Visit note: mountain rescue and civil protection agencies, joint tender

Five regional agencies are pooling a tender for a hybrid petrol-electric cargo quadcopter, about 150 a year. Crews carry rope, batteries and medical kit up to places that no vehicle reaches, and fly long searches between those jobs.

What they ask for:
- 25 kg of cargo on their own four-leg slings, whose hooks need an 18 mm eye. Loads swing up to 30 degrees.
- Ten minutes out with the full load, then back empty. Searches without cargo last two hours on one filling.
- A generator of 7.5 kW on a 48 V supply.
- If the engine stops under load, two minutes of powered flight to find a landing place.
- Packed, it must fit a van bay 1.0 x 1.0 m and 0.65 m high, with no loose parts. One person makes it ready without tools.
- Ready to fly, at most 2.6 m across either way, for roadside pads.
- At most 45 kg with batteries but without fuel, so that two people can lift it.
- Landings at three times its full weight.
- Air up to 40 °C. Petrol spilt at filling must not reach anything electrical.
- It works beside steel masts, where a compass can't be trusted.
- One button on the aircraft stops engine and rotors.

The tender's ceiling is 40,000 euros each. Price carries half the marks, so a gram saved has to earn its money.

We'd build it in our own works: welding, machining, moulding, press work, tube and sheet work, finishing and electronics assembly. Outside suppliers do castings, forgings, composites, rubber, engines and drives.

The designer's answer:

**What 25 kg costs in power**

I aim at 37 kg for the aircraft with batteries but reckon with 40. With 25 kg of cargo and 10 kg of petrol that makes 75 kg, or 184 N a rotor. A 1,016 mm rotor sweeps 0.81 m², so hovering takes 184^1.5 / √(2 x 1.225 x 0.81) = 1.8 kW in theory and 2.4 kW at 74% efficiency. With 12% lost in motors and controllers, four need 10.9 kW. Rotors of 900 mm would need 13% more.

The 7.5 kW generator alone therefore hovers about 58 kg. Searches without cargo stay below that; laden flights borrow from batteries. A larger engine would weigh more on every flight to serve ten minutes of it. Two six-cell 22 Ah packs in series (44.4 V) are meant to cover both the peak and an engine failure.

The rotors sit straight on bought 120 rpm/V motors. At 2,650 rpm the hover takes 8.6 N m against 9 rated. The 15 N m peak at 3,500 rpm gives 320 N, 1.7 times the full weight in all. The lower of each motor's two 6001 bearings takes that thrust, 13% of its static rating of about 2.4 kN.

**Packing rotors a metre wide**

Arms that unplug would leave loose parts and a 140 A connector on each. Arms that fold down don't fit: they stand 407 mm above the floor, and 406 mm of front arm plus the motor mount's 44 mm is already more.

So the arms fold sideways on upright pins. The front pins lie 402 mm along the arm and the rear ones 285 mm, so the rear arms fold forward inside the front ones. Their blades overlap in plan. Rolling each pin 1.5 degrees puts the front rotors 9 mm up and the rear ones 11 mm down. The blades fold on 8 mm shoulder screws and stay on. Soft clips hold the folded arms.

**Locking the fold**

At peak thrust a rear hinge sees 320 N x 0.523 m = 167 N m. A simple latch would leave this to the 16 mm tongue in its fork, as a couple of over 10 kN on thin bushes. Instead a sleeve slides over both 40 mm sockets and screws seven turns onto the fork. Its thinnest ring, 46 mm over a 42 mm thread, would see 57 MPa if it took the whole moment. The pin lies on the inside of the fold, so the leads loop across the opening and are never cut or unplugged.

**Aluminium arms, for the price**

The arm tube is 31.75 x 2.4 mm 6061-T6. At the root clamp's face the moment is 320 N x 0.705 m = 226 N m, or 150 MPa against 240 at yield. Carbon tubes of the same section would save 0.7 kg, 1% of full mass. With price at half the marks, that isn't worth it, and aluminium takes tapped holes. One countersunk screw through each root clamp, and through one of each pair of tube clamps, sets the roll, so no jig is needed.

**Frame, skids and sling**

Two 2.28 mm plates lie 57 mm apart on milled root clamps and bent side walls. Long M5 bolts pass through plates and root clamps into the skid clamps, so arms and legs share one load path.

At 3 g, shared equally, each leg takes 552 N, 248 mm beyond the clamp's face: 137 N m, or 177 MPa in 22.2 x 3 mm tube. That needs T6. But a 50 mm bend stretches the outside by 22%, too much for T6, so the tube is bent solution-treated (T4) and aged afterwards.

The cargo eyes hang under the battery tray, whose floor and cheeks form a portal against the swinging load. That puts the cargo 112 mm behind the centre; the engine, 195 mm ahead, offsets part of it.

**An engine hung soft, petrol kept apart**

Engine, alternator, radiator and controller box form one unit on four silicone isolators. The engine is a bought water-cooled flat twin of 8.5 kW; the alternator sits on its crankshaft and also starts it. At 7,200 rpm the engine's 8.5 kW is 11.3 N m, so the alternator has a 36 mm core, good for 11.6. One of 31 mm is rated 10, and 7.5 kW takes 9.95 of that before losses. The throttle servo's 0.65 N m gives 46 N at its 14 mm lever.

The tank sits centrally on top, so burning fuel doesn't shift the balance fore and aft. It is two drawn steel shells of 0.91 mm with one seam-welded flange, holding about 14 litres. It weighs about 4 kg. Aluminium of the same thickness would save over 2 kg, but drawing-grade steel is cheap and seam-welds without filler.

Under it a formed plastic pan closes the frame's window and drains through the floor by a spout, which also lets the tank's outlet through to the fuel tap below.

**Current, data and hoses**

Two copper bars of 18 x 3 mm carry the supply: 4.6 A/mm² at 250 A, and 7.2 beside a hole. Each arm has two 10 mm² leads and a signal lead inside its tubes. The batteries feed the bars through a 250 A fuse and a solid-state main switch. The stop button cuts the ignition, opens that switch and has the flight controller halt the motors. Two satellite aerials 280 mm apart give the heading without a compass. Coolant hoses are EPDM, the fuel hose FKM.

**Making 150 a year**

Flat and folded sheet pieces are laser-cut, which needs no tools of their own. Hinges, hubs and clamps are turned or milled from bar. Only the tank has press tools; it pays for them with 10 degrees of draft and round corners. The drip pan is vacuum-formed, since an injection mould wouldn't pay at this number. Engine, motors, controllers, blades and radiator are bought complete.

**Order of assembly and service**

Arms are built on the bench. Electrics, walls and root clamps go on the bottom plate, then the arms with their leads, the end panels and the top plate. Skids, tray and the generator set, already run on the bench, follow from below; drip pan, crossbars and tank from above. Batteries and propellers come last. With its tap shut, hose off and four screws out, the tank lifts out full. The packs leave at the rear once straps and plugs are off.

**Check against the tender**

- Cargo, 25 kg: met for lift, at 1,280 N against 736 N. The motors run at 8.6 of 9 N m at full mass, or 8.9 with the 2.6 kg found under Mass, the rear ones higher still with cargo on, so their heat in a long hover is to be tested. Their share has to be worked out from the centre of mass; above 9 N m they need larger motors.
- Sling: met for the hooks, with 20 mm eyes, and, with legs up to 13 mm thick, for the room to swing 30 degrees; the strength must be tested. Swinging 30 degrees at full thrust, side walls of 1.52 mm would see an estimated 146 MPa at the tray's screws against 160 at yield, which is thin. They are therefore 2.28 mm, which leaves 146 x 1.52 / 2.28 = 97 MPa at most and costs about 0.15 kg. The front eyes sit 58 mm behind the centre: a right front leg that hangs straight reaches the radiator's fan only at 34 degrees, and at 30 its middle passes 10 mm clear. Eyes 30 mm farther forward would let it touch at 24. Sideways is tighter: at 30 its middle passes the skid's foam by 7 mm, so thicker legs would rub and need the skids set wider apart, since the packs leave the eyes no room farther in. The agencies must be asked for their size. The rear eyes, at 166 mm, keep the cargo's centre, and the battery straps lie between the two pairs.
- Ten minutes laden: to be tested. With 5 litres aboard (69 kg), about 50 A comes from the packs, or 8 Ah.
- Engine failure: to be tested. The 14 Ah left then last 3.9 minutes at 216 A. With a full tank and the mass found below it is only 1.7, to flat packs and at 258 A above the fuse's rating: missed. So laden flights must start with 5 litres, which the agencies have yet to accept.
- Two-hour search: to be tested for fuel use.
- 7.5 kW at 48 V: to be tested; engine to bus must reach 88%. The engine's 8.5 kW at 7,200 rpm is 11.3 N m, and by its length the alternator's 36 mm core bears 10 x 36 / 31 = 11.6. With its losses, a 31 mm core would run above its rated 10. The longer one costs 0.24 kg and something in price.
- Packed: met, at about 910 x 840 x 550 mm in a bay of 1,000 x 1,000 x 650, with nothing loose. Making ready needs no tools and only one person: each arm leaves its clip at about 40 N.
- Ready to fly: met, 2,340 x 2,270 mm against 2,600.
- Mass: the pieces add up to about 40.6 kg, over the 37 kg aimed at but under 45. Leads and coolant come on top, by estimate 1.3 and 0.7 kg, which makes about 42.6. Met if the scales agree. The 2.6 kg above the 40 reckoned with is 3.5% of the full mass. Ten laden minutes on 5 litres then draw about 10 Ah instead of 8, and if the engine fails the 12 left last 3.1 minutes at 229 A.
- 3 g landing: level and shared equally by all four legs, the skids hold with a factor of 1.35, or 1.31 with the 2.6 kg more; if two legs took it all they would yield, at 367 MPa against 240. That stays open: the tube needs over 1.5 times the section modulus. The rest needs a drop test.
- 40 °C: to be tested, for the radiator, the aluminium mufflers' wall temperature and the 4% more power that hovering takes in thinner air.
- Spilt petrol: missed. The pan shields the electrics in the frame, but its spout opens partly above the left radiator fan, so the drain must be led clear. A gutter under the fuel tap, out to the left, has to be worked out around the tap's lever, its hose and the hand that reaches them, and petrol must not follow the hose to the controller box. Petrol off the tank's rim can also drip on the right fan, and off the deck on the front display; both edges need a lip that leads it away. The rear panel's switches are to be tested with water.
- Heading beside steel: to be tested.
- Stop button: it cuts both sources, but the generator would feed the rotors until the engine has run down. A third contact therefore makes the flight controller halt all four motors at once. It closes when pressed, so a broken lead can't stop the rotors in flight. But such a lead would also leave the contact dead unnoticed, so the button is to be tried on the ground, with engine and rotors idling, before each day's flying. To be timed.
- Price: not costed; quotes and shop hours have to be set against the 40,000 euros before release. Aluminium arms, untooled sheet work, the steel tank and bought drives serve it.

The model below still has the spout above the fan, which holds up its release.

design.py (build123d, millimetres) builds the pieces and their assembly, and ends with product, the parts list, where each made piece names the folder of its shop programs. Its other words: bodies: what moves as one, the first standing still; joins: how the copies of a body hold; joints: a tree, each at 0 in the pose drawn; stops: copies that meet at the end of a range; loops: pins that close a linkage; cables: drawn only; order: each copy with the way it comes from, and how far; show: about six seconds of the product at work; tube: a soft hose that may be pinched shut; carries: the load of its use; yearly: how many are made in a year; spec: the ratings, loads, sizes and flows of such a product; drives: what moves each axis; tools: tool points with their payload; balances: it walks, flies, swims or balances. Part 1 of 5:

FILE: design.py
"""Hybrid petrol-electric cargo quadcopter, folded for transport. The air filter points to -y."""

from contextlib import contextmanager
from functools import cache
from math import asin, atan2, cos, degrees, hypot, radians, sin, sqrt, tan

from build123d import *


# Threads and stock
PITCH = {2.5: 0.45, 3: 0.5, 4: 0.7, 5: 0.8, 6: 1, 12: 1.75}
CLEAR = {2.5: 2.9, 3: 3.4, 4: 4.5, 5: 5.5, 6: 6.6}
CLINCH_HOLE = {4: 5.4, 5: 6.4}
PLATE_T, SHEET_T, BEND_R = 2.28, 1.52, 1.6
LEAD_IN = 0.4
SINK = 2.24  # an ISO 10642 head, in diameters of its thread

# Centre frame: two plates, held apart by the root clamps and the side walls
FRAME_W, FRAME_L, BAY_H, BELLY_Z = 228, 536, 57, 376
FLOOR_Z = BELLY_Z + PLATE_T
ROOF_Z = FLOOR_Z + BAY_H
DECK_Z = ROOF_Z + PLATE_T
INNER_L = FRAME_L - 2 * SHEET_T
DECK_EAVES = 4
SUMP_WINDOW = (186, 316, 40)
DRIP_PAN, DRIP_DEPTH, DRIP_T, DRIP_DRAFT, DRIP_FLANGE, DRIP_EDGE_R, DRIP_FOOT_R = (182, 312, 38), 30, 1.4, 4, (224, 330), 8, 2
SPOUT_D, SPOUT_L, SPOUT_DRAFT, SPOUT_HOLE, DRIP_SCREW_Y, DRIP_RELIEF = 49, 36, 3, 47, 115, 10
WALL_T, WALL_BEND_R, WALL_FLANGE, WALL_FLANGE_L = 2.28, 2.5, 18, 380
WALL_SCREW_X, WALL_SCREW_YS = 104, (-170, -60, 60, 170)
WALL_NOTCH = (34, 46)  # height and depth of the way for an arm tube
WALL_VENT, WALL_VENT_YS, WALL_VENT_Z = (7.5, 2.5), (238, 246, 254), 22.5
SPARE_POST, SPARE_POST_AT = (7, 25), (107, -261)
PANEL_H, PANEL_LIP, PANEL_FLANGE, PANEL_FLANGE_W = 70, 11, 24, 116
GUSSET, GUSSET_XS = (7, 14), (-66, -4)
BAR, BAR_WALL, BAR_L, BAR_SCREW_XS = 19.05, 1.6, 358, (-48, 0, 48)
BAR_END_HOLE_X = 169
SPACER_D, SPACER_HOLE, SPACER_L = 7.94, 8.2, BAR - BAR_WALL
DISPLAY, DISPLAY_AT, DISPLAY_SCREWS = (76, 52, 13), (50, 402), 50
SCREEN, SCREEN_AT = (36, 26, 1), (-1, 4)
TRAY_Z, TRAY_TOP_Z, TRAY_YS = 272, 402, (10, 215)
TRAY_T, TRAY_BEND_R = 2.28, 2.5
CHEEK_EDGE = ((-150, 336), (-105, 334), (-62, 318))  # y and z along the lower edge of the tray's cheeks
TRAY_SCREW_YS, TRAY_SCREW_Z = (-130, 30, 180), 392
TRAY_STOP, TRAY_LIP, PACK_LIFT = (150, 22), 11.5, 10  # a pack is lifted over the rear lip
BATTERY, BATTERY_X = (91, 207, 62), 51.5  # six cells, 22 Ah
PACK_SOCKET, PACK_SOCKET_Z, PLUG_KEY, PLUG_DEPTH, PLUG_BODY, BATTERY_POLES = (50, 8, 26), 45, (40, 16, 5), 13, (46, 22, 30), 22
TAP_WAY_Z, STRAP_WINDOW, STRAP_WINDOW_Z = 372, (50, 68, 14), 56  # ahead of the packs the cheeks are open to this height, for a hand
STRAP, STRAP_YS, STRAP_SLOT_W = (25, 1.5), (80, 144), 8
EYES = [(x, y) for x in (-105, 105) for y in (58, 166)]  # under the tray; a leg that swings 30 degrees forward clears the radiator's fans

# Arms. Stations are measured along the arm's line from where it crosses x = 0.
ARM_ANGLE, ARM_CROSS_Y, ARM_Z = 35, 165, FLOOR_Z + BAY_H / 2
TUBE_D, TUBE_WALL = 31.75, 2.4
TUBE_START, ROOT_STATIONS, ROTOR_STATION = 38, (47, 97), 808
FRONT, REAR, LEFT, RIGHT = -1, 1, -1, 1
PIN_STATION = {FRONT: 402, REAR: 285}
FOLD = {FRONT: 121, REAR: 126}
HINGE_ROLL = {FRONT: 1.5, REAR: -1.5}  # lifts the folded front rotors over the rear ones
CLAMP_L, CLAMP_T, CLAMP_PITCH, CLAMP_SLIT, CLAMP_PLAY, CLAMP_CORNER = 54, 12, 42, 1.5, 0.05, 1
ROOT_SPAN, ROOT_WAIST, ROOT_WAIST_R = ROOT_STATIONS[1] - ROOT_STATIONS[0], 38, 10
TUBE_CLAMP_H = 38
TUBE_CLAMP_TOP = TUBE_CLAMP_H / 2
TUBE_OVERRUN, LEAD_HOLE_D = 36, 18
CLOCK_SCREW = 3  # countersunk through a clamp into its tube
ARM_CLIP, ARM_CLIP_REACH, ARM_CLIP_FOOT, ARM_CLIP_GRIP = (20, 7), 30, (22, 6), 0.3  # width and wall; foot: width, and thickness under the screw
ARM_CLIP_MOUTH = (-11, 35)  # its apex from the tube's axis, and its slope
CLIP_POST_AF, CLIP_POST_L, WALL_POST_AT = 10, {FRONT: 60, REAR: 100}, (120, 402.1)
REST_L, REST_OUT, REST_POST_Z, REST_TIP, GROUND_RADAR_Y = 87, 35, 40.4, 9, 21

# Fold hinge: x along the arm, the pin stands along z at y = PIN_OFFSET
SOCKET_D, SOCKET_BORE, SOCKET_SCREW = 40, 31.95, 2.5  # the bore leaves a bond line of 0.1
FORK_L, FORK_SEAT, FORK_SCREWS = 74, 36, (50, 64)
TONGUE_L, TONGUE_SEAT, TONGUE_SCREWS = 50, 22, (30, 42)
LOCK_THREAD, LOCK_PITCH, LOCK_BAND = 42, 1.5, (24, 42)
FORK_BAND = [(LOCK_BAND[0] - 1, SOCKET_D / 2), *[(x, LOCK_THREAD / 2) for x in LOCK_BAND], (LOCK_BAND[1] + 1, SOCKET_D / 2)]
PIN_D, PIN_L, PIN_OFFSET, PIN_HOLE = 8, 30, 9, 7.97  # ISO 2338 dowel, m6, in a hole reamed under size
KNUCKLE_R, KNUCKLE_BLEND, RELIEF_ANGLE = 8.5, 4.2, 26
FORK_GAP, TONGUE_T, KNUCKLE_ROOM = 18.2, 16, (11.5, -4.6)  # depth along x, and the y at which the room begins
WIRE_WAY, WIRE_WAY_Y, LINER_T = (22, 13), -8.5, 0.8
BUSH = (8.04, 10, 7.5, 15, 1)  # bore, outside, length, flange, flange thickness
SCREW_SINK, SINK_D = 0.5, SINK * SOCKET_SCREW
SLEEVE_D, SLEEVE_NECK_D, SLEEVE_BORE, SLEEVE_DEPTH, SLEEVE_LIP = 49, 46, 40.1, 85, 8
SLEEVE_GRIP_AT, SLEEVE_GRIP, SLEEVE_THREAD_L, SLEEVE_LIP_BORE, FLUTES, FLUTE = 14, 52, 17, 32.1, 12, (8, 1)  # flute: radius and depth
O_RING, O_GROOVE = (31.5, 1.5), (34.2, 2)

# Motor end
ESC, ESC_BACK, ESC_CLAMPS = (88, 54, 28), 150, 38
MOUNT_D, MOUNT_H, MOUNT_WALL, MOUNT_TOP, MOUNT_EYE, MOUNT_CLAMPS, MOUNT_WAY = 88, 46, 2, 3, 25, 17, 32.5
PLUG_L, PLUG_FLANGE, PLUG_NOSE = 10, 2, 10
MOTOR_D, MOTOR_BASE_H, MOTOR_RIM_Z, MOTOR_RING_Z, MOTOR_CAP_Z, MOTOR_TOP_Z, MOTOR_H = 100, 9, 9.6, 13, 38, 46, 60
MOTOR_BOSS_D, MOTOR_SHAFT_D, STATOR_D, STATOR_SLOTS = 40, 12, 88, 24  # shaft and stator
MOTOR_VENTS = (8, 24, 3)  # count, length, width
MOTOR_BEARING, MOTOR_BEARING_ZS = (12, 28, 8), (3, 30)  # 6001
HUB_PIVOT, HUB_EAR_R, HUB_WAIST, HUB_DISC_R, HUB_BOSS_R = 43, 15, 26, 22, 19
HUB_T, HUB_GAP, HUB_PCD, HUB_PIERCE = 5, 12, 28, (24, 6, 5)
HUB_H = 2 * HUB_T + HUB_GAP
BLADE_SWINGS = (111.5, 112.5)  # from straight until the outer and the inner blade meet the hub's boss
PIVOT_D, PIVOT_L = 8, 20  # low-head shoulder bolt
PROP_D = 1016
BLADE_L = PROP_D / 2 - HUB_PIVOT
BLADE_BUSH = (8.04, 10, 10)
ROOT_R, ROOT_T, ROOT_BORE, ROOT_WASHER, BLADE_EDGE = 15, 10, 10.06, (8.4, 26, 1), 1
# span, chord, shift toward the leading edge, rise, twist, thickness
BLADE_ROWS = [(8, 26, 0, 0, 0, 8.8), (26, 46, -1, 0, 7, 8), (62, 76, -4, 0.5, 25, 7.2), (100, 79, -3, 1, 23, 6.4), (160, 76, -2, 1.5, 19, 5.6),
              (250, 70, 0, 2, 14, 4.6), (320, 62, 1, 1.5, 11.5, 3.8), (400, 50, 2, 0.5, 10, 3), (BLADE_L, 37, 3, -1, 9, 2.1)]
# As stowed: the hub's turn from square to its arm, and each blade's swing from square to its hub (outer blade, inner blade)
STOWED = {(LEFT, FRONT): (-2, (-1.5, -4.5)), (RIGHT, FRONT): (6.5, (-2.5, 1.5)), (LEFT, REAR): (-2.5, (-3, 1.5)), (RIGHT, REAR): (-5, (6.5, 2.5))}

# Skids
SKID_D, SKID_WALL, SKID_R, SKID_START, SKID_KNEE = 22.225, 3, 50, 36, 202
SKID_TRACK, SKID_L = 538, 786
FOAM_D, FOAM_WALL, FOAM_L = 34, 6.25, 430
SKID_CLAMP_H = 28
SKID_Z = BELLY_Z - SKID_CLAMP_H / 2

# Tank: z = 0 is the joint between its shells
TANK, TANK_T, TANK_HOLES, TANK_HOLE_D = (348, 536, 16), 0.91, (320, 505), 12
DOME, DOME_H, DOME_DRAFT, DOME_EDGE_R, DOME_FOOT_R, CROWN_R = (316, 494, 46), 46, 10, 15, 5, 3200
ROOF_LINE, ROOF_BLEND = ((62, 0), (76, -6), (88, -6), (100, -2), (175, -6)), 22  # x and drop, across the two channels
WELL, WELL_DEPTH = (112, 92), 5
GAUGE, GAUGE_Y, GAUGE_SCREWS, GAUGE_PAD, GAUGE_PAD_H, GAUGE_PAD_SLOPE, GAUGE_HOLE = (78, 34, 8), -148, 58, (92, 44, 14), 40, 60, 26
PAN_H, SUMP, SUMP_H, SUMP_EDGE_R = 48, (176, 306, 40), 33, 12
POST_D, POST_L, POST_SPIGOT_D, TANK_SEAT = 9.525, 31.5, 8, (8.4, 20, 1.5)
GROMMET_D, GROMMET_LIP, RUBBER_GRIP, RUBBER_SQUEEZE = 18, 3, 0.3, 0.6
GASKET_T, GASKET_FITTED, TAP_RING = 1.5, 1.2, (14.2, 18, 1.5)
TANK_Z = DECK_Z + BAR + POST_L + TANK_SEAT[2] + GROMMET_LIP + TANK_T
NECK_D, NECK_BORE, NECK_H, NECK_PITCH, NECK_FLANGE = 60, 55, 13, 2, (66, 1.5)
NECK_RELIEF, NECK_SPIGOT = (57.2, 3.15), 3
CAP_D, CAP_H, CAP_DISH, CAP_RIB, HEIGHT = 82, 13, (60, 0.8), (54, 10, -25), 550  # rib: length, width, turn
OUTLET_AT, OUTLET_D, OUTLET_L, OUTLET_SPIGOT, OUTLET_BORE, OUTLET_THREAD = (-50, -27), 19.05, 44, 15, 12.8, (14, 1.25, 18)
TAP_REACH = 20  # of barb and lever, which pass through the drip pan's spout

# Generator set
ENGINE_Y = -195
HANGERS = [(x, ENGINE_Y + y) for x in (-84, 84) for y in (-57, 57)]
HANGER_D, HANGER_L, HANGER_SPIGOT_D = 12.7, 31, 10
ISOLATOR_D, ISOLATOR_TOP, ISOLATOR_FOOT, ISOLATOR_NECK = 22, 16, 6, 14
BOX, BOX_R, BOX_H = (194, 168), 10, 50
BOX_POSTS = [(x, y) for x in (-88, 0, 88) for y in (-75, 75)]
LID_Z = BELLY_Z - HANGER_L - ISOLATOR_TOP - PLATE_T
CARRIER_T, CARRIER_TAIL, EAR_R = 3.42, 42, 14
CARRIER_TOP = LID_Z - BOX_H
CARRIER_Z = CARRIER_TOP - CARRIER_T
SOCKET_AT, DATA_SOCKET, DATA_SHELL, DATA_CUTOUT = (-35, 23), (31, 13, 25), (19.2, 10.7), (20.5, 11.4)  # D-sub 9: flange and pitch of its screws, rear shell, cut-out
BOX_FRONT_SCREWS = ((25, 39), (73, 39))
PILLAR_D, PILLAR_L, PILLAR_PITCH = 12.7, 33, 60
CASE, CASE_TOP, CASE_NOSE = (76, 76, 80), 50, (52, -86)
ENGINE_Z = CARRIER_Z - PILLAR_L - CASE_TOP
BORE, THROW, ROD_L, ROD_T, BANK_OFFSET, CRANK_ANGLE = 49, 20, 75, 8, 7, 50
CRANK_D, CRANK_PIN_D, WRIST_PIN_D, WEB_R, MAIN_BEARING, MAIN_SEAL = 20, 16, 12, 30, (20, 47, 14), (20, 35, 7)
NOSE_BEARING, NOSE_PILOT = (20, 26, 16), (30, 4)  # HK 2016, and the stator's spigot
JACKET_D, HEAD_X, EXHAUST_Y, ELBOW_X = 76, 134, -44, 96
DRUM_D, DRUM_Z, DRUM_H, STATOR_PCD = 150, -136, 48, 40
DRUM_HUB_H, DRUM_TAPER, DRUM_RECESS, CRANK_END = 24, 0.1, (28, 8), 11
DRUM_SEAT_D = CRANK_D - DRUM_TAPER * DRUM_HUB_H
KEY = (5, 5, 16)  # DIN 6885
FAN_D, FAN_T, FAN_H, FAN_VANES, FAN_VANE = 110, 2.5, 12, 8, ((24, 1.25), (44, 5))  # vane: place and radius of its two ends
FAN_BORE, DRUM_HOLE_R, DRUM_HOLE_D = 13, 32, 12
MUFFLER_X, MUFFLER_Y, CAN_D, CAN_WALL, CAN_ZS = 81, -91, 57.15, 1.2, (-75, -40, 44)
CAP_RISE, CAP_SPIGOT, CAP_WALL, CAN_BOSS_D, STEADY = 9, 6, 2, 20, (22, 20)
CAN_TOP = CASE_TOP + PILLAR_L - STEADY[1]
TAILPIPE_D, TAILPIPE_Z, TAILPIPE_OUT, HEADER_D, PIPE_WALL, PIPE_IN = 28.575, 23, 54, 25.4, 1.2, 21
CAN_HOLES = ((REAR, 0, 25.5), (FRONT, TAILPIPE_Z, 28.7))  # side, height, diameter
FLANGE_T, FLANGE_PITCH, FLANGE_RS = 4.76, 68, (18, 7)
BAFFLE_HOLES, DIVIDER_PLAY, OIL_DRAIN = (6, 36, 13), 0.2, 2  # holes: count, circle, diameter
CAN_SEAM = (4, 0.8, 0.3)  # height, width, depth
REED, CARB, CARB_SPIGOT = (52, 37, 48), (46, 52, 46), (50, 14)
THROTTLE_Y = -(CASE[1] / 2 + REED[1] + CARB[1] / 2)
FILTER_Y, FILTER_NECK, FILTER_DS, FILTER_L, PLEATS = THROTTLE_Y - CARB[1] / 2 - 2, (60, 14), (92, 72), 57, 48
SERVO_X, SERVO_Y, SERVO_Z = -13.5, -73, 65
SERVO, SERVO_EARS, SERVO_HOLES, SERVO_AXIS, SERVO_UP = (40.4, 20, 36.7), (54.5, 2.5), (49.5, 10), 10.1, 10  # standard size
SERVO_MID = SERVO[0] / 2 - SERVO_AXIS
BRACKET, BRACKET_PITCH = (62, 32, 22), 22
HORN_R, HORN_T, HORN_OUT, THROTTLE_TURN = 14, 3, 16.6, 75
LINK_L, LINK_W, LINK_EYE = hypot(SERVO_Y - THROTTLE_Y, SERVO_Z), 8, 4.1
LINK_SLANT = degrees(atan2(SERVO_Z, SERVO_Y - THROTTLE_Y))
THROTTLE_SHUT = LINK_SLANT + 90 - THROTTLE_TURN / 2  # the levers' angle from +y
RADIATOR, RADIATOR_X, RADIATOR_Y, RADIATOR_SPACER = (290, 40, 160), 70, 106, (4.3, 12, 3)
RADIATOR_SCREW_XS, RADIATOR_SCREW_PITCH = (-35, 85), 22
RADIATOR_OUTLET_Z, PORT_Y = -47, 9
COOLANT_HOSE, FUEL_HOSE, HOSE_GRIP, HOSE_R, HOSE_BAND = (8, 12), (5, 8), 11, 20, (5, 0.6)  # hose: bore and outside
COOLER_FAN, COOLER_FAN_PITCH = (140, 38, 124.5), 145
PUMP, PUMP_AT, PUMP_SCREWS = (44, 36, 34), (-74, 106), 28
HEADER_TANK, HEADER_TANK_X, HEADER_CAP = (36, 36, 44), 105, (22, 9)
RECTIFIER, RECTIFIER_X, RECTIFIER_SCREWS, RECTIFIER_FAN, RECTIFIER_FAN_X = (58, 110, 38), 65, 90, (38, 26), 61
BOX_VENTS, BOX_OUTLET, BOX_OUTLET_AT = (5, 8, 34, 5), (44, 16), (58, -67)  # vents: count, pitch, height, width
IGNITION, IGNITION_Y, IGNITION_SCREWS = (40, 50, 24), -21, 26
ENGINE_BOARD, ENGINE_BOARD_AT = (52, 112), (-64, 8)
ENGINE_SOCKETS = {"left fan": (-19, 41), "right fan": (-19, 28), "pump": (-19, 15), "supply": (20, 40), "link": (21, 26), "rectifier": (21, 11),
                  "speed": (21, -2), "ignition": (21, -13), "servo": (20, -26), "data": (0, -50)}
BOARD_T, BOARD_INSET, BOARD_LIFT = 1.6, 4, 10
CARRIER_SLOTS, CARRIER_SLOT = ((0, 52), (0, 25), (-40, -62)), (36, 14)  # for the phase, spark and servo leads
BOX_GROMMET_AT = (40, 30)
LID_GROMMETS = ((42, 44), (65, 34), (-56, 44))

# Electrics in the frame
BUS, BUS_X, BUS_FEED_Y, BUS_TAPS, BUS_LIFT = (18, 260, 3.04), 13, 68, (-120, -98, 0, 98, 120), 8
FEED_D, FEED_NECK, FEED_DROP = 20, 14, 12
LUG_L, LUG_T, SMALL_BARREL = 26, 1.2, 2.5
CONVERTER, CONVERTERS, CONVERTER_SCREWS = (44, 60, 20), ((-66, -88), (-66, 34)), 44
POWER_BOARD, POWER_BOARD_AT = (52, 72), (-70, 124)
POWER_INLETS = {"front converter": -12, "rear converter": -2, "engine": 10}  # x of the sockets on the front edge
POWER_OUTLETS = {"flight controller": -20, "radio": -7, "display": 4, "switch": 13, "radar": 22}  # y of those on the right edge
METER_SOCKET_X = -9  # on the rear edge
PILOT, PILOT_AT = (46, 84, 24), (66, 40)
RADIO, RADIO_AT = (44, 56, 18), (66, -82)
RECEIVER, RECEIVER_AT = (40, 36, 14), (0, 234)
LOOM_AT, SENSOR_LOOM_AT, SWITCH_LOOM_AT = (-58, -136), (85, -41), (-82, 174)
FUSE, FUSE_AT, FUSE_SCREWS = (34, 70, 28), (70, 125), 50  # the main switch has the same case, on the left
TWIN_FUSE, TWIN_FUSE_AT, TWIN_FUSE_SCREWS, TWIN_FUSE_COVER = (20, 40, 18), (36, -28), 28, (14, 18, 6)
CLIP, CLIP_W, CLIP_REACH, CLIP_AT = (9.2, 1.6), 12, 13, (30, 150)  # bore and thickness
RADAR, RADAR_SCREWS, RELIEF = (66, 46, 16), 44, (7.5, 5)
SWITCH_AT, STOP_AT, STOP_D, WHIP_AT, REAR_HOLE_X = (-84, 410), (-52, 410), 16, (66, 410), 46
SENSOR_BRACKET, SENSOR_X, SENSOR_BOLT_Z, FRONT_RADAR_Z, CAMERA_Z, CAMERA, CAMERA_SCREWS = (50, 24), 26, 352, 270, 322, (32, 26, 20), 20
AERIAL_X, AERIAL_Y, AERIAL, AERIAL_PLATE = 140, 290, (28, 58), (18, 14, 36)  # plate: height, depth in the middle, width of an ear
MAST_D, MAST_L, MAST_PIN, MAST_FOOT, MAST_PIVOT_Z, MAST_SCREWS = 10, 70, 4, (24, 20, 21), 15, 16

BASE = (Align.CENTER, Align.CENTER, Align.MIN)
HUNG = (Align.CENTER, Align.CENTER, Align.MAX)
CORNERS = [(side, end) for end in (REAR, FRONT) for side in (LEFT, RIGHT)]


def arm_line(side, end):
    """The frame of an arm's line at floor level: x points outward along the arm."""
    return Location((0, end * ARM_CROSS_Y, 0), (0, 0, degrees(atan2(end * sin(radians(ARM_ANGLE)), side * cos(radians(ARM_ANGLE))))))


def spot(frame, x=0, y=0, z=0):
    return (frame * Pos(x, y, z)).position


def way(frame, x=0, y=0, z=0):
    return spot(frame, x, y, z) - frame.position


def pairs(x, y):
    return [(i * x, j * y) for i in (-1, 1) for j in (-1, 1)]


def polar(r, count, start=0):
    return [(r * cos(radians(start + 360 * k / count)), r * sin(radians(start + 360 * k / count))) for k in range(count)]


def half_section(points, plane=Plane.XZ):
    """The outline that a round piece is revolved from: (radius, z) on Plane.XZ, or (x, radius) on Plane.XY."""
    with BuildSketch(plane) as section:
        Polygon(*points, align=None)
    return section.sketch


def bent_section(path, plane, t=SHEET_T, r=BEND_R):
    """The section of a sheet whose outer face follows path; the metal lies to the left of it, and every bend is square."""
    steps = [(Vector(b) - Vector(a)).normalized() for a, b in zip(path, path[1:])]
    lefts = [Vector(-s.Y, s.X) * t for s in steps]
    shifts = [lefts[0], *(a + b for a, b in zip(lefts, lefts[1:])), lefts[-1]]
    other = [Vector(p) + s for p, s in zip(path, shifts)]
    with BuildSketch(plane) as section:
        Polygon(*path, *[(p.X, p.Y) for p in other[::-1]], align=None)
        for k, (a, b) in enumerate(zip(steps, steps[1:]), 1):
            inner, outer = (other[k], Vector(path[k]))[::1 if a.cross(b).Z > 0 else -1]
            fillet(section.vertices().sort_by_distance(inner)[0], r)
            fillet(section.vertices().sort_by_distance(outer)[0], r + t)
    return section.sketch


CLAMP_BOLTS = [tuple(spot(arm_line(*c), s, k * CLAMP_PITCH / 2))[:2] for c in CORNERS for s in ROOT_STATIONS for k in (-1, 1)]
WALL_SCREWS = [(side * WALL_SCREW_X, y) for side in (LEFT, RIGHT) for y in WALL_SCREW_YS]
BAR_Y, BAR_BOLT_XS = TANK_HOLES[1] / 2, (-TANK_HOLES[0] / 2, *BAR_SCREW_XS, TANK_HOLES[0] / 2)
FEEDS = pairs(BUS_X, BUS_FEED_Y)
CONVERTER_HOLES = [(x, y + k * CONVERTER_SCREWS / 2) for x, y in CONVERTERS for k in (-1, 1)]
FUSE_HOLES = [(side * FUSE_AT[0], FUSE_AT[1] + k * FUSE_SCREWS / 2) for side in (LEFT, RIGHT) for k in (-1, 1)]
CLIP_HOLES = [(side * CLIP_AT[0], CLIP_AT[1]) for side in (LEFT, RIGHT)]
DRIP_SCREWS, DRIP_RELIEFS = pairs(WALL_SCREW_X, DRIP_SCREW_Y), pairs(WALL_SCREW_X, WALL_SCREW_YS[2])
TWIN_FUSE_HOLES = [(TWIN_FUSE_AT[0], TWIN_FUSE_AT[1] + k * TWIN_FUSE_SCREWS / 2) for k in (-1, 1)]


def board_holes(size, at=(0, 0)):
    return [(at[0] + x, at[1] + y) for x, y in pairs(size[0] / 2 - BOARD_INSET, size[1] / 2 - BOARD_INSET)]


# Centre frame

@cache
def make_bottom_plate():
    with BuildPart() as plate:
        with BuildSketch():
            RectangleRounded(FRAME_W, INNER_L, 2)
            for d, holes in ((CLEAR[5], CLAMP_BOLTS + HANGERS), (CLEAR[4], WALL_SCREWS + CONVERTER_HOLES + FUSE_HOLES + TWIN_FUSE_HOLES + CLIP_HOLES + [SPARE_POST_AT]),
                             (CLEAR[3], board_holes(POWER_BOARD, POWER_BOARD_AT)), (FEED_NECK + 0.3, FEEDS), (SPOUT_HOLE, [OUTLET_AT]), (16, [LOOM_AT, SENSOR_LOOM_AT, SWITCH_LOOM_AT])):
                with Locations(*holes):
                    Circle(d / 2, mode=Mode.SUBTRACT)
            with Locations(TWIN_FUSE_AT):  # the fuses are changed from below
                RectangleRounded(TWIN_FUSE_COVER[0] + 1, TWIN_FUSE_COVER[1] + 1, 1, mode=Mode.SUBTRACT)
            with Locations((0, -160), (0, 160)):  # drain and air
                SlotOverall(44, 24, mode=Mode.SUBTRACT)
        extrude(amount=PLATE_T)
    return plate.part


@cache
def make_top_plate():
    with BuildPart() as plate:
        with BuildSketch():
            RectangleRounded(FRAME_W, FRAME_L + 2 * DECK_EAVES, 3)
            RectangleRounded(*SUMP_WINDOW, mode=Mode.SUBTRACT)
            bar_screws = [(x, end * BAR_Y) for x in BAR_SCREW_XS for end in (FRONT, REAR)]
            for d, holes in ((CLEAR[5], CLAMP_BOLTS + bar_screws), (CLEAR[4], WALL_SCREWS + DRIP_SCREWS)):
                with Locations(*holes):
                    Circle(d / 2, mode=Mode.SUBTRACT)
            with Locations(*HANGERS[::2]):  # with tank, pan and crossbar off, a driver reaches the hangers through these
                Circle(6, mode=Mode.SUBTRACT)
            with Locations(*HANGERS[1::2]):
                SlotOverall(20, 18, mode=Mode.SUBTRACT)
        extrude(amount=PLATE_T)
    return plate.part


@cache
def make_side_wall():
    """A channel: its web lies at x = 0, its flanges point to -x, and z = 0 is its middle."""
    h, end, (post_y, post_z) = BAY_H / 2, (INNER_L - WALL_FLANGE_L) / 2 - 3, WALL_POST_AT
    with BuildPart() as wall:
        extrude(bent_section([(-WALL_FLANGE, -h), (0, -h), (0, h), (-WALL_FLANGE, h)], Plane.XZ, WALL_T, WALL_BEND_R), amount=WALL_FLANGE_L / 2, both=True)
        with BuildSketch(Plane.YZ):
            Rectangle(INNER_L, BAY_H - 2 * (WALL_T + WALL_BEND_R) - 1)
            with Locations((-INNER_L / 2 + end / 2, 0), (INNER_L / 2 - end / 2, 0)):
                Rectangle(end, BAY_H - 1)
        extrude(amount=-WALL_T)
        with BuildSketch(Plane.YZ):
            with Locations((-INNER_L / 2, 0), (INNER_L / 2, 0)):
                SlotOverall(2 * WALL_NOTCH[1], WALL_NOTCH[0])
            with Locations(*[(y, z) for y in TRAY_SCREW_YS for z in (TRAY_SCREW_Z - ARM_Z, ARM_Z - TRAY_SCREW_Z)]):  # both rows, so that one wall serves either side
                Circle(CLINCH_HOLE[4] / 2)
            with Locations((post_y, post_z - ARM_Z), (post_y, ARM_Z - post_z)):
                Circle(CLEAR[5] / 2)
            with Locations(*[p for y in WALL_VENT_YS for p in pairs(y, WALL_VENT_Z)]):
                SlotOverall(*WALL_VENT, rotation=90)
        extrude(amount=-WALL_T, mode=Mode.SUBTRACT)
        with Locations(*[(WALL_SCREW_X - FRAME_W / 2, y, h) for y in (*WALL_SCREW_YS, -DRIP_SCREW_Y, DRIP_SCREW_Y)]):
            Hole(CLINCH_HOLE[4] / 2)
    return wall.part


def end_panel(holes):
    """The outer face lies at y = 0 and looks to -y; z = 0 is the top. holes: (x, height above the floor, diameter)."""
    with BuildPart() as panel:
        extrude(bent_section([(PANEL_FLANGE, 0), (0, 0), (0, -PANEL_H + SHEET_T), (SHEET_T - PANEL_LIP, -PANEL_H + SHEET_T)], Plane.YZ), amount=FRAME_W / 2, both=True)
        with Locations(*[(k * (FRAME_W + PANEL_FLANGE_W) / 4, 0, 0) for k in (-1, 1)]):  # the flange keeps clear of the root clamps
            Box((FRAME_W - PANEL_FLANGE_W) / 2, 2 * PANEL_FLANGE, SHEET_T + BEND_R + 0.5, align=HUNG, mode=Mode.SUBTRACT)
        with Locations(*[(x, FRAME_L / 2 - BAR_Y, 0) for x in BAR_SCREW_XS]):
            Hole(CLINCH_HOLE[5] / 2, SHEET_T)
        with BuildSketch(Plane.XZ):
            for x, z, d in holes:
                with Locations((x, z - ROOF_Z)):
                    Circle(d / 2)
        extrude(amount=-SHEET_T, mode=Mode.SUBTRACT)
    return panel.part


@cache
def make_front_panel():
    x, z = DISPLAY_AT
    return end_panel([(x - DISPLAY_SCREWS / 2, z - 16, CLEAR[3]), (x + DISPLAY_SCREWS / 2, z - 16, CLEAR[3]), (x - 24, z + 6, 8)])


@cache
def make_rear_panel():
    """With holes for the radar, the ignition switch, the stop button, the radio's aerial and the satellite aerials' leads"""
    return end_panel([(-RADAR_SCREWS / 2, ARM_Z - 6, CLEAR[4]), (RADAR_SCREWS / 2, ARM_Z - 6, CLEAR[4]), (0, ARM_Z - 6, 8), (*SWITCH_AT, 6.3),
                      (*STOP_AT, STOP_D + 0.3), (*WHIP_AT, 6.5), (REAR_HOLE_X, ARM_Z + 10, 8)])


@cache
def make_panel_gusset():
    """The corner that faces the bend is clipped."""
    w, h = GUSSET
    with BuildPart() as gusset:
        with BuildSketch():
            Polygon((2, 0), (w, 0), (w, 2), (2, h), (0, h), (0, 2), align=None)
        extrude(amount=SHEET_T)
    return gusset.part


@cache
def make_crossbar():
    with BuildPart() as bar:
        with BuildSketch(Plane.YZ):
            Rectangle(BAR, BAR)
            Rectangle(BAR - 2 * BAR_WALL, BAR - 2 * BAR_WALL, mode=Mode.SUBTRACT)
        extrude(amount=BAR_L / 2, both=True)
        with Locations(*[(x, 0, -BAR / 2) for x in BAR_BOLT_XS]):
            Hole(CLEAR[5] / 2)
            Hole(SPACER_HOLE / 2, BAR / 2)
        with Locations(*[Pos(x, BAR / 2, 0) * Rot(X=-90) for x in (-BAR_END_HOLE_X, BAR_END_HOLE_X)]):  # for accessories, such as the aerials
            Hole(CLEAR[4] / 2)
            Hole(SPACER_HOLE / 2, BAR / 2)
    return bar.part


@cache
def make_crossbar_spacer():
    """Enters the crossbar through one wall and takes the bolt's load off its walls."""
    with BuildPart() as spacer:
        Cylinder(SPACER_D / 2, SPACER_L, align=BASE)
        chamfer(spacer.edges().filter_by(GeomType.CIRCLE), LEAD_IN / 2)
        Hole(CLEAR[5] / 2)
    return spacer.part


def post(d, length, spigot_d, spigot_l):
    """A pillar with a spigot for a rubber bush, tapped M5 at both ends and drilled right through."""
    top, c = length + spigot_l, LEAD_IN
    with BuildPart() as pillar:
        revolve(half_section([(2.5, 0), (d / 2 - c, 0), (d / 2, c), (d / 2, length), (spigot_d / 2, length), (spigot_d / 2, top - c), (spigot_d / 2 - c, top), (2.5, top),
                              (2.5, top - 15), (2.1, top - 15), (2.1, 15), (2.5, 15)]), Axis.Z)
    return pillar.part


@cache
def make_tank_post():
    return post(POST_D, POST_L, POST_SPIGOT_D, TANK_SEAT[2] + 2 * (GROMMET_LIP + TANK_T))


def slit_collar(tube_d, height, tapped=False, span=0):
    """Goes round a tube along z. Its bolts run along y, in one row or in two that are span apart; those that cross the slit draw it shut."""
    with BuildPart() as collar:
        with BuildSketch():
            RectangleRounded(CLAMP_L, height, CLAMP_CORNER)
            Circle((tube_d + CLAMP_PLAY) / 2, mode=Mode.SUBTRACT)
            Rectangle(CLAMP_L, CLAMP_SLIT, align=(Align.MIN, Align.CENTER), mode=Mode.SUBTRACT)
        extrude(amount=(span + CLAMP_T) / 2, both=True)
        with Locations(*[Pos(x, height / 2, z) * Rot(X=-90) for x, z in sorted(set(pairs(CLAMP_PITCH / 2, span / 2)))]):
            Hole(CLEAR[5] / 2, height / 2 if tapped else height)
            Hole(5 / 2)
    return collar.part


@cache
def make_root_clamp():
    """One block, so that the arm's moment reaches the two plates as a push and a pull."""
    with BuildPart() as block:
        add(slit_collar(TUBE_D, BAY_H, span=ROOT_SPAN))
        with Locations(*[(0, k * (ROOT_WAIST + BAY_H) / 2, 0) for k in (-1, 1)]):
            Box(2 * CLAMP_L, BAY_H, ROOT_SPAN - CLAMP_T, mode=Mode.SUBTRACT)
        with BuildSketch(Plane.XZ):
            with Locations(*[(k * (ROOT_WAIST + CLAMP_L) / 2, 0) for k in (-1, 1)]):
                RectangleRounded(CLAMP_L, ROOT_SPAN - CLAMP_T, ROOT_WAIST_R)
        extrude(amount=BAY_H, both=True, mode=Mode.SUBTRACT)
        with Locations(Pos(0, ROOT_WAIST / 2, 0) * Rot(X=-90)):
            CounterSinkHole(CLEAR[CLOCK_SCREW] / 2, SINK * CLOCK_SCREW / 2, 6, 90)
    return block.part


@cache
def make_tube_clamp():
    with BuildPart() as collar:
        add(slit_collar(TUBE_D, TUBE_CLAMP_H))
        with Locations(Pos(0, TUBE_CLAMP_TOP, 0) * Rot(X=-90)):
            CounterSinkHole(CLEAR[CLOCK_SCREW] / 2, SINK * CLOCK_SCREW / 2, 6, 90)
    return collar.part


@cache
def make_skid_clamp():
    """Its lower half is tapped M5 for the bolts that come down through the frame."""
    return slit_collar(SKID_D, SKID_CLAMP_H, tapped=True)


def skid_corners():
    """The right skid's centre line, from corner to corner."""
    line = arm_line(RIGHT, FRONT)
    front = [spot(line, SKID_START, 0, SKID_Z), spot(line, SKID_KNEE, 0, SKID_Z), Vector(SKID_TRACK / 2, -SKID_L / 2, FOAM_D / 2)]
    return front + [Vector(p.X, -p.Y, p.Z) for p in front[::-1]]


@cache
def make_skid():
    """Bent from solution-treated tube (T4), then aged to T6 to bear the landings."""
    corners = skid_corners()
    with BuildPart() as skid:
        with BuildLine() as path:
            FilletPolyline(*corners, radius=SKID_R)
        with BuildSketch(Plane(corners[0], z_dir=corners[1] - corners[0])):
            Circle(SKID_D / 2)
            Circle(SKID_D / 2 - SKID_WALL, mode=Mode.SUBTRACT)
        sweep(path=path.wire())
    return skid.part


def tube(d, wall, length):
    with BuildPart() as pipe:
        with BuildSketch():
            Circle(d / 2)
            Circle(d / 2 - wall, mode=Mode.SUBTRACT)
        extrude(amount=length)
    return pipe.part


@cache
def make_skid_sleeve():
    """Stretched over the runner."""
    return tube(FOAM_D, FOAM_WALL, FOAM_L)


@cache
def make_battery_tray():
    """z = 0 is its underside. The cheeks run forward along the frame. With the floor they form a portal that bears the swinging cargo."""
    x, top, (y0, y1), arch = FRAME_W / 2 + TRAY_T, TRAY_TOP_Z - TRAY_Z, TRAY_YS, TAP_WAY_Z - TRAY_Z
    with BuildPart() as tray:
        extrude(bent_section([(-x, top), (-x, 0), (x, 0), (x, top)], Plane.XZ.offset(-y0), TRAY_T, TRAY_BEND_R), amount=y1 - y0, dir=(0, 1, 0))
        for face in (-x, x - TRAY_T):
            with BuildSketch(Plane.YZ.offset(face)) as cheek:
                Polygon((CHEEK_EDGE[0][0], top), *[(y, z - TRAY_Z) for y, z in CHEEK_EDGE], (CHEEK_EDGE[-1][0], arch), (y0, arch), (y0, top), align=None)
                fillet([v for v in cheek.vertices() if v.X < y0 - 1 and v.Y < top - 1], 6)
            extrude(amount=TRAY_T, dir=(1, 0, 0))
        for path in ([(y0 - 5, TRAY_STOP[1]), (y0 - 5, 0), (y0 + 1, 0)], [(y1 - 1, 0), (y1 + 5, 0), (y1 + 5, TRAY_LIP)]):
            extrude(bent_section(path, Plane.YZ, TRAY_T, TRAY_BEND_R), amount=TRAY_STOP[0] / 2, both=True)
        with BuildSketch(Plane.YZ):
            with Locations(*[(y, TRAY_SCREW_Z - TRAY_Z) for y in TRAY_SCREW_YS]):
                Circle(CLEAR[4] / 2)
            with Locations((TRAY_SCREW_YS[0], SENSOR_BOLT_Z - TRAY_Z)):
                Circle(CLEAR[4] / 2)
            with Locations(*[(y, STRAP_WINDOW_Z) for y in STRAP_YS]):  # to the buckles
                RectangleRounded(*STRAP_WINDOW)
            with Locations((WALL_POST_AT[0], WALL_POST_AT[1] - TRAY_Z)):
                Circle(CLIP_POST_AF - 2)
        extrude(amount=x, both=True, mode=Mode.SUBTRACT)
        with BuildSketch():
            with Locations(*[(k * (BATTERY_X + BATTERY[0] / 2 + STRAP[1] / 2), y) for k in (-1, 1) for y in STRAP_YS]):
                SlotOverall(STRAP[0] + 6, STRAP_SLOT_W, rotation=90)
            with Locations(*[(0, y) for y in STRAP_YS]):
                RectangleRounded(2 * BATTERY_X - BATTERY[0] + 3, STRAP[0] + 6, 2)
            with Locations(*EYES):
                Circle(CLEAR[6] / 2)
            with Locations(*[(k * BATTERY_X, (y0 + y1) / 2) for k in (-1, 1)]):
                RectangleRounded(56, 60, 12)
        extrude(amount=TRAY_T, mode=Mode.SUBTRACT)
    return tray.part


@cache
def make_sensor_bracket():
    """An angle on the tray's right cheek, for the front radar and the camera."""
    out, foot = SENSOR_BRACKET
    low = FRONT_RADAR_Z - RADAR[0] / 2 - 2
    with BuildPart() as bracket:
        extrude(bent_section([(0, foot), (0, 0), (out, 0)], Plane.XY.offset(low)), amount=TRAY_TOP_Z - low, dir=(0, 0, 1))
        with Locations((14, 0, CAMERA_Z + CAMERA[1] / 2 + 2)):
            Box(out, 2 * foot, TRAY_TOP_Z, align=(Align.MIN, Align.CENTER, Align.MIN), mode=Mode.SUBTRACT)
        with Locations(Plane.YZ):
            with Locations((foot / 2, TRAY_SCREW_Z), (foot / 2, SENSOR_BOLT_Z)):
                Hole(CLEAR[4] / 2)
        with BuildSketch(Plane.XZ):
            with Locations(*[(SENSOR_X, FRONT_RADAR_Z + k * RADAR_SCREWS / 2) for k in (-1, 1)], *[(SENSOR_X + k * CAMERA_SCREWS / 2, CAMERA_Z) for k in (-1, 1)]):
                Circle(CLEAR[4] / 2)
            with Locations((SENSOR_X, FRONT_RADAR_Z), (SENSOR_X, CAMERA_Z)):
                Circle(4)
        extrude(amount=-SHEET_T, mode=Mode.SUBTRACT)
    return bracket.part


@cache
def make_aerial_plate():
    """An angle behind the rear crossbar, with an ear for each satellite aerial."""
    (height, depth, ear), reach = AERIAL_PLATE, AERIAL_Y - BAR_Y - BAR / 2
    with BuildPart() as plate:
        extrude(bent_section([(depth, 0), (0, 0), (0, -height)], Plane.YZ), amount=BAR_L / 2, both=True)
        with BuildSketch():
            with Locations(*[(x, depth / 2) for x, _ in along_x(2 * AERIAL_X)]):
                RectangleRounded(ear, reach + MAST_FOOT[1] / 2 + 2 - depth / 2, 4, align=(Align.CENTER, Align.MIN))
        extrude(amount=-SHEET_T)
        with Locations(*[(x, reach, 0) for x, _ in along_x(2 * AERIAL_X)]):
            Hole(2.5)
            with Locations(*along_x(MAST_SCREWS)):
                Hole(CLEAR[3] / 2)
        with Locations(Plane.XZ):
            with Locations((-BAR_END_HOLE_X, -BAR / 2), (BAR_END_HOLE_X, -BAR / 2)):
                Hole(CLEAR[4] / 2)
    return plate.part


@cache
def make_bus_bar():
    with BuildPart() as bar:
        with BuildSketch():
            RectangleRounded(*BUS[:2], 3)
            with Locations((0, -BUS_FEED_Y), (0, BUS_FEED_Y)):
                Circle(CLEAR[6] / 2, mode=Mode.SUBTRACT)
            with Locations(*[(0, y) for y in BUS_TAPS]):
                Circle(CLINCH_HOLE[5] / 2, mode=Mode.SUBTRACT)
        extrude(amount=BUS[2])
    return bar.part


def bare_board(size):
    with BuildPart() as board:
        with BuildSketch():
            Rectangle(*size)
            with Locations(*board_holes(size)):
                Circle(3.2 / 2, mode=Mode.SUBTRACT)
        extrude(amount=BOARD_T)
    return board.part


@cache
def make_power_board():
    return bare_board(POWER_BOARD)


@cache
def make_engine_board():
    return bare_board(ENGINE_BOARD)


# Tank

def tank_flange(lift):
    with BuildPart() as slab:
        with Locations((0, 0, lift)):
            Box(TANK[0] + 100, TANK[1] + 100, 20, align=HUNG)
    return slab.part


def level_edges(shape, z, within=TANK):
    return [e for e in shape.edges().filter_by_position(Axis.Z, z - 0.01, z + 0.01) if e.bounding_box().size.Z < 0.01 and abs(e.center().X) < within[0] / 2 and abs(e.center().Y) < within[1] / 2]


@cache
def tank_dome(inset):
    """All that lies under the top shell's outer face (inset 0) or inner face (inset TANK_T)."""
    crown = Axis((0, 0, DOME_H - CROWN_R), (1, 0, 0))
    with BuildSketch(Plane.XZ) as roof:
        right = [(x, DOME_H + drop) for x, drop in ROOF_LINE]
        Polygon((right[-1][0], -30), *right[::-1], *[(-x, z) for x, z in right], (-right[-1][0], -30), align=None)
        fillet([v for v in roof.vertices() if abs(v.X) < right[-1][0] - 1], ROOF_BLEND)
        if inset:
            offset(amount=-inset, kind=Kind.INTERSECTION)
    with BuildPart() as dome:
        with BuildSketch():
            RectangleRounded(DOME[0] - 2 * inset, DOME[1] - 2 * inset, DOME[2] - inset)
        extrude(amount=DOME_H + 10, taper=DOME_DRAFT)
        revolve(roof.sketch.face().rotate(crown, -6), crown, 12, mode=Mode.INTERSECT)
        walls = [e for f in dome.faces() if abs(f.normal_at().Z) < 0.5 for e in f.edges()]
        fillet([e for e in dome.edges() if e.bounding_box().min.Z > DOME_H / 3 and sum(e.is_same(k) for k in walls) == 1], DOME_EDGE_R - inset)
        add(tank_flange(TANK_T - inset))
        fillet(level_edges(dome.part, TANK_T - inset), DOME_FOOT_R + inset)
        low, spread = DOME_H - WELL_DEPTH - inset, inset / 4
        revolve(half_section([(0, low), (WELL[1] / 2 + spread, low), (WELL[0] / 2 + spread, low + WELL_DEPTH + 1), (WELL[0] / 2 + spread + 5, low + WELL_DEPTH + 4), (0, low + WELL_DEPTH + 4)]), Axis.Z, mode=Mode.SUBTRACT)
        for rise in (0, WELL_DEPTH + 3):
            grow = spread + rise * tan(radians(GAUGE_PAD_SLOPE))
            with BuildSketch(Plane.XY.offset(GAUGE_PAD_H - inset + rise)):
                with Locations((0, GAUGE_Y)):
                    RectangleRounded(GAUGE_PAD[0] + 2 * grow, GAUGE_PAD[1] + 2 * grow, GAUGE_PAD[2] + grow)
        loft(ruled=True, mode=Mode.SUBTRACT)
    return dome.part


@cache
def tank_pan(inset):
    """The same for the bottom shell, which is built mouth down."""
    with BuildPart() as pan:
        with BuildSketch():
            RectangleRounded(DOME[0] - 2 * inset, DOME[1] - 2 * inset, DOME[2] - inset)
        extrude(amount=PAN_H - inset, taper=DOME_DRAFT)
        fillet(pan.edges().group_by(Axis.Z)[-1], SUMP_EDGE_R - inset)
        with BuildSketch(Plane.XY.offset(PAN_H - TANK_T)):
            RectangleRounded(SUMP[0] - 2 * inset, SUMP[1] - 2 * inset, SUMP[2] - inset)
        extrude(amount=SUMP_H + TANK_T - inset, taper=DOME_DRAFT)
        fillet(pan.edges().group_by(Axis.Z)[-1], SUMP_EDGE_R - inset)
        fillet(level_edges(pan.part, PAN_H - inset, (SUMP[0] + 4, SUMP[1] + 4)), DOME_FOOT_R + inset)
        add(tank_flange(TANK_T - inset))
        fillet(level_edges(pan.part, TANK_T - inset), DOME_FOOT_R + inset)
    return pan.part


TANK_BOLTS = [(x, y, TANK_T, TANK_HOLE_D) for x, y in pairs(TANK_HOLES[0] / 2, TANK_HOLES[1] / 2)]
TOP_PIERCINGS = [*TANK_BOLTS, (0, 0, DOME_H - WELL_DEPTH, NECK_D + 0.3), (0, GAUGE_Y, GAUGE_PAD_H, GAUGE_HOLE), *[(k * GAUGE_SCREWS / 2, GAUGE_Y, GAUGE_PAD_H, 7) for k in (-1, 1)]]
PAN_PIERCINGS = [*TANK_BOLTS, (-OUTLET_AT[0], OUTLET_AT[1], PAN_H + SUMP_H, OUTLET_SPIGOT + 0.3)]


def tank_shell(form, piercings):
    with BuildPart() as shell:
        add(form(0))
        add(form(TANK_T), mode=Mode.SUBTRACT)
        with BuildSketch():
            RectangleRounded(*TANK)
            for x, y, _, d in piercings:
                with Locations((x, y)):
                    Circle(d / 2, mode=Mode.SUBTRACT)
        extrude(amount=100, mode=Mode.INTERSECT)
    return shell.part


@cache
def make_tank_top():
    return tank_shell(tank_dome, TOP_PIERCINGS)


@cache
def make_tank_bottom():
    return tank_shell(tank_pan, PAN_PIERCINGS)

@cache
def drip_form(inset):
    """The same for the drip pan, which is built mouth down from its flange's upper face; the spout runs on past its end."""
    floor, root, length = DRIP_DEPTH - inset, SPOUT_D / 2 - inset, SPOUT_L + 10
    with BuildPart() as pan:
        with BuildSketch():
            RectangleRounded(DRIP_PAN[0] - 2 * inset, DRIP_PAN[1] - 2 * inset, DRIP_PAN[2] - inset)
        extrude(amount=floor, taper=DRIP_DRAFT)
        fillet(pan.edges().group_by(Axis.Z)[-1], DRIP_EDGE_R - inset)
        with Locations((-OUTLET_AT[0], OUTLET_AT[1], floor)):
            Cone(root, root - length * tan(radians(SPOUT_DRAFT)), length, align=BASE)
        fillet(pan.faces().filter_by(Plane.XY).sort_by(Axis.Z)[1].inner_wires().edges(), DRIP_FOOT_R + inset)
        add(tank_flange(DRIP_T - inset))
        fillet(level_edges(pan.part, DRIP_T - inset), DRIP_FOOT_R + inset)
    return pan.part


@cache
def make_drip_pan():
    """Shuts the electrics off from the tank: spilt petrol and rain leave by its spout, which also takes the tank's outlet through the frame."""
    with BuildPart() as pan:
        add(drip_form(0))
        add(drip_form(DRIP_T), mode=Mode.SUBTRACT)
        with BuildSketch():
            Rectangle(*DRIP_FLANGE)
            for d, holes in ((CLEAR[4], DRIP_SCREWS), (DRIP_RELIEF, DRIP_RELIEFS)):
                with Locations(*holes):
                    Circle(d / 2, mode=Mode.SUBTRACT)
        extrude(amount=DRIP_DEPTH + SPOUT_L, mode=Mode.INTERSECT)
    return pan.part


@cache
def make_filler_neck():
    """Its flange lies on the tank at z = 0."""
    r, (flange_d, t), (relief_d, relief_w) = NECK_D / 2, NECK_FLANGE, NECK_RELIEF
    with BuildPart() as neck:
        revolve(half_section([(NECK_BORE / 2, -NECK_SPIGOT), (r - LEAD_IN, -NECK_SPIGOT), (r, LEAD_IN - NECK_SPIGOT), (r, 0), (flange_d / 2, 0), (flange_d / 2, t), (relief_d / 2, t),
                              (relief_d / 2, t + relief_w), (r, t + relief_w), (r, NECK_H - 1), (r - 1, NECK_H), (NECK_BORE / 2, NECK_H)]), Axis.Z)
    return neck.part


@cache
def make_outlet_boss():
    """Hangs from the sump at z = 0, and takes the tap's M14 x 1.25."""
    d, pitch, depth = OUTLET_THREAD
    r, s, b = OUTLET_D / 2, OUTLET_SPIGOT / 2, OUTLET_BORE / 2
    with BuildPart() as boss:
        revolve(half_section([(b, TANK_T + 0.4), (s, TANK_T + 0.4), (s, 0), (r, 0), (r, LEAD_IN - OUTLET_L), (r - LEAD_IN, -OUTLET_L), (d / 2, -OUTLET_L), (d / 2, depth - OUTLET_L), (b, depth - OUTLET_L)]), Axis.Z)
    return boss.part


# Arms

def socket_screws(stations, r):
    """Four screws round a socket at each station; each frame's z points out of the wall."""
    return [Rot(X=turn) * Pos(x, 0, r) for turn in (0, 90, 180, 270) for x in stations]


def inner_clocks(end):
    """The holes that fix an inner tube's roll and length in the root clamp: one for a left arm, and one for a right."""
    return [Rot(X=turn) * Pos(sum(ROOT_STATIONS) / 2 - PIN_STATION[end], 0, TUBE_D / 2) for turn in (-HINGE_ROLL[end], 180 + HINGE_ROLL[end])]


def outer_clocks(end, hand=1):
    """The holes under an outer tube that stand the controller and the motor upright."""
    reach = ROTOR_STATION - PIN_STATION[end]
    return [Rot(X=180 - hand * HINGE_ROLL[end]) * Pos(x, 0, TUBE_D / 2) for x in (reach - ESC_BACK - ESC_CLAMPS, reach - MOUNT_CLAMPS)]


def arm_tube(start, end, stations, clocks, lead_hole=None):
    with BuildPart() as arm:
        with BuildSketch(Plane.YZ.offset(start)):
            Circle(TUBE_D / 2)
            Circle(TUBE_D / 2 - TUBE_WALL, mode=Mode.SUBTRACT)
        extrude(amount=end - start)
        with Locations(*socket_screws(stations, TUBE_D / 2)):
            Hole(SOCKET_SCREW / 2, 5)
        with Locations(*clocks):
            Hole(CLOCK_SCREW / 2, 5)
        if lead_hole:
            with Locations((lead_hole, 0, TUBE_D / 2)):
                Hole(LEAD_HOLE_D / 2, 10)
    return arm.part


def inner_tube(end):
    """x = 0 lies at the hinge pin."""
    return arm_tube(TUBE_START - PIN_STATION[end], -FORK_SEAT, [-x for x in FORK_SCREWS], inner_clocks(end))


def outer_tube(end):
    reach = ROTOR_STATION - PIN_STATION[end]
    return arm_tube(TONGUE_SEAT, reach + TUBE_OVERRUN, TONGUE_SCREWS, outer_clocks(end), reach - ESC_BACK)


@cache
def make_front_inner_tube():
    return inner_tube(FRONT)


@cache
def make_rear_inner_tube():
    return inner_tube(REAR)


@cache
def make_front_outer_tube():
    return outer_tube(FRONT)


@cache
def make_rear_outer_tube():
    return outer_tube(REAR)


def other_hand(piece):
    with BuildPart() as twin:
        mirror(piece, about=Plane.XZ)
    return twin.part


@cache
def make_mirrored_front_outer_tube():
    return other_hand(make_front_outer_tube())


@cache
def make_mirrored_rear_outer_tube():
    return other_hand(make_rear_outer_tube())


@cache
def make_arm_rest():
    """Lies under a rear arm's controller clamps at z = 0. Its upright carries the folded front arm's clip."""
    top, shoulder = REST_POST_Z + REST_TIP, 8
    with BuildPart() as rest:
        extrude(bent_section([(-CLAMP_L / 2, -SHEET_T), (REST_OUT, -SHEET_T), (REST_OUT, shoulder)], Plane.YZ), amount=REST_L / 2, both=True)
        with BuildSketch(Plane.XZ.offset(-REST_OUT)) as upright:
            Polygon((-REST_L / 2, shoulder), (REST_L / 2, shoulder), (REST_TIP, top), (-REST_TIP, top), align=None)
            fillet(upright.vertices().group_by(Axis.Y)[-1], REST_TIP)
            with Locations((0, REST_POST_Z)):
                Circle(CLEAR[5] / 2, mode=Mode.SUBTRACT)
        extrude(amount=SHEET_T)
        with Locations(*ESC_HOLES):
            Hole(CLEAR[5] / 2)
        with Locations((0, GROUND_RADAR_Y, 0)):
            Hole(4)
            with Locations(*along_x(RADAR_SCREWS)):
                Hole(CLEAR[4] / 2)
    return rest.part


def knuckle_plan(k):
    """A hinge half seen along its pin; k is -1 for the fork and 1 for the tongue. Its end face is the open stop, its slope the folded one."""
    far = 2 * FORK_L
    with BuildSketch() as plan:
        Polygon(*[(0, -SOCKET_D), (k * far, -SOCKET_D), (k * far, PIN_OFFSET + far * tan(radians(RELIEF_ANGLE))), (0, PIN_OFFSET)][::k], align=None)
        with Locations((0, PIN_OFFSET)):
            Circle(KNUCKLE_R)
        roots = [(0, PIN_OFFSET - KNUCKLE_R, 0), (k * KNUCKLE_R * cos(radians(RELIEF_ANGLE)), PIN_OFFSET + KNUCKLE_R * sin(radians(RELIEF_ANGLE)), 0)]
        fillet([plan.vertices().sort_by_distance(p)[0] for p in roots], KNUCKLE_BLEND)
    return plan.sketch


def hinge_outline(length, seat, band):
    """A hinge half as turned: (distance from the pin, radius)."""
    r, b, c = SOCKET_D / 2, SOCKET_BORE / 2, LEAD_IN
    return [(-KNUCKLE_R, 0), (-KNUCKLE_R, r), *band, (length - c, r), (length, r - c), (length, b + c), (length - c, b), (seat, b), (seat, 0)]


def hinge_half(k, length, seat, stations, band, rooms, pin_hole):
    r, (depth, from_y) = SOCKET_D / 2, KNUCKLE_ROOM
    with BuildPart() as half:
        revolve(half_section([(k * x, y) for x, y in hinge_outline(length, seat, band)], Plane.XY), Axis.X)
        extrude(knuckle_plan(k), amount=SOCKET_D, both=True, mode=Mode.INTERSECT)
        with BuildSketch(Plane.YZ):
            for z, width in rooms:
                with Locations((from_y + SOCKET_D / 2, z)):
                    RectangleRounded(SOCKET_D, width, KNUCKLE_BLEND)
        extrude(amount=depth, both=True, mode=Mode.SUBTRACT)
        with BuildSketch(Plane.YZ):
            with Locations((WIRE_WAY_Y, 0)):
                SlotOverall(*WIRE_WAY, rotation=90)
        extrude(amount=seat, both=True, mode=Mode.SUBTRACT)
        with Locations((0, PIN_OFFSET, 0)):
            Hole(pin_hole / 2)
        with Locations(*socket_screws([k * x for x in stations], r - SCREW_SINK)):
            Hole(CLEAR[SOCKET_SCREW] / 2, 6)
        for at in socket_screws([k * x for x in stations], r - SCREW_SINK + 1):
            with Locations(at):
                Cone(1, SINK_D / 2 + 1, SINK_D / 2, align=HUNG, mode=Mode.SUBTRACT)
    return half.part


@cache
def make_hinge_fork():
    return hinge_half(-1, FORK_L, FORK_SEAT, FORK_SCREWS, FORK_BAND, [(0, FORK_GAP)], PIN_HOLE)


@cache
def make_hinge_tongue():
    return hinge_half(1, TONGUE_L, TONGUE_SEAT, TONGUE_SCREWS, [], [(k * (TONGUE_T + SOCKET_D) / 2, SOCKET_D) for k in (-1, 1)], BUSH[1])


@cache
def make_lock_sleeve():
    """Along z; the lip's inner face, which bears on the tongue, lies at z = 0 and the threaded mouth below it."""
    r, neck, lip, mouth, c = SLEEVE_D / 2, SLEEVE_NECK_D / 2, SLEEVE_LIP_BORE / 2, -SLEEVE_DEPTH, LEAD_IN
    grip, step, (groove_d, groove_w) = mouth + SLEEVE_GRIP_AT, r - neck, O_GROOVE
    with BuildPart() as sleeve:
        revolve(half_section([(LOCK_THREAD / 2 + c, mouth), (neck - c, mouth), (neck, mouth + c), (neck, grip - step), (r, grip), (r, grip + SLEEVE_GRIP), (neck, grip + SLEEVE_GRIP + step),
                              (neck, SLEEVE_LIP - 2), (neck - 2, SLEEVE_LIP), (lip, SLEEVE_LIP), (lip, (SLEEVE_LIP + groove_w) / 2), (groove_d / 2, (SLEEVE_LIP + groove_w) / 2),
                              (groove_d / 2, (SLEEVE_LIP - groove_w) / 2), (lip, (SLEEVE_LIP - groove_w) / 2), (lip, 0), (SLEEVE_BORE / 2, 0), (SLEEVE_BORE / 2, mouth + SLEEVE_THREAD_L + 1),
                              (LOCK_THREAD / 2, mouth + SLEEVE_THREAD_L), (LOCK_THREAD / 2, mouth + c)]), Axis.Z)
        with PolarLocations(r + FLUTE[0] - FLUTE[1], FLUTES):
            Hole(FLUTE[0], SLEEVE_DEPTH)
    return sleeve.part


@cache
def make_motor_mount():
    """A cup, mouth down, that covers the clamps; z = 0 is the motor's seat, and the tube comes in from -x."""
    with BuildPart() as cup:
        Cylinder(MOUNT_D / 2, MOUNT_H, align=HUNG)
        chamfer(cup.edges().filter_by(GeomType.CIRCLE), 0.6)
        with Locations((0, 0, -MOUNT_TOP)):
            Cylinder(MOUNT_D / 2 - MOUNT_WALL, MOUNT_H, align=HUNG, mode=Mode.SUBTRACT)
        Hole(MOUNT_EYE / 2)
        with Locations(*pairs(MOUNT_CLAMPS, CLAMP_PITCH / 2)):
            Hole(CLEAR[5] / 2)
        for k, d in ((-1, MOUNT_WAY), (1, CLEAR[4])):
            with Locations(Pos(k * MOUNT_D / 2, 0, -MOUNT_TOP - TUBE_CLAMP_TOP) * Rot(Y=90)):
                Hole(d / 2, 10)
    return cup.part
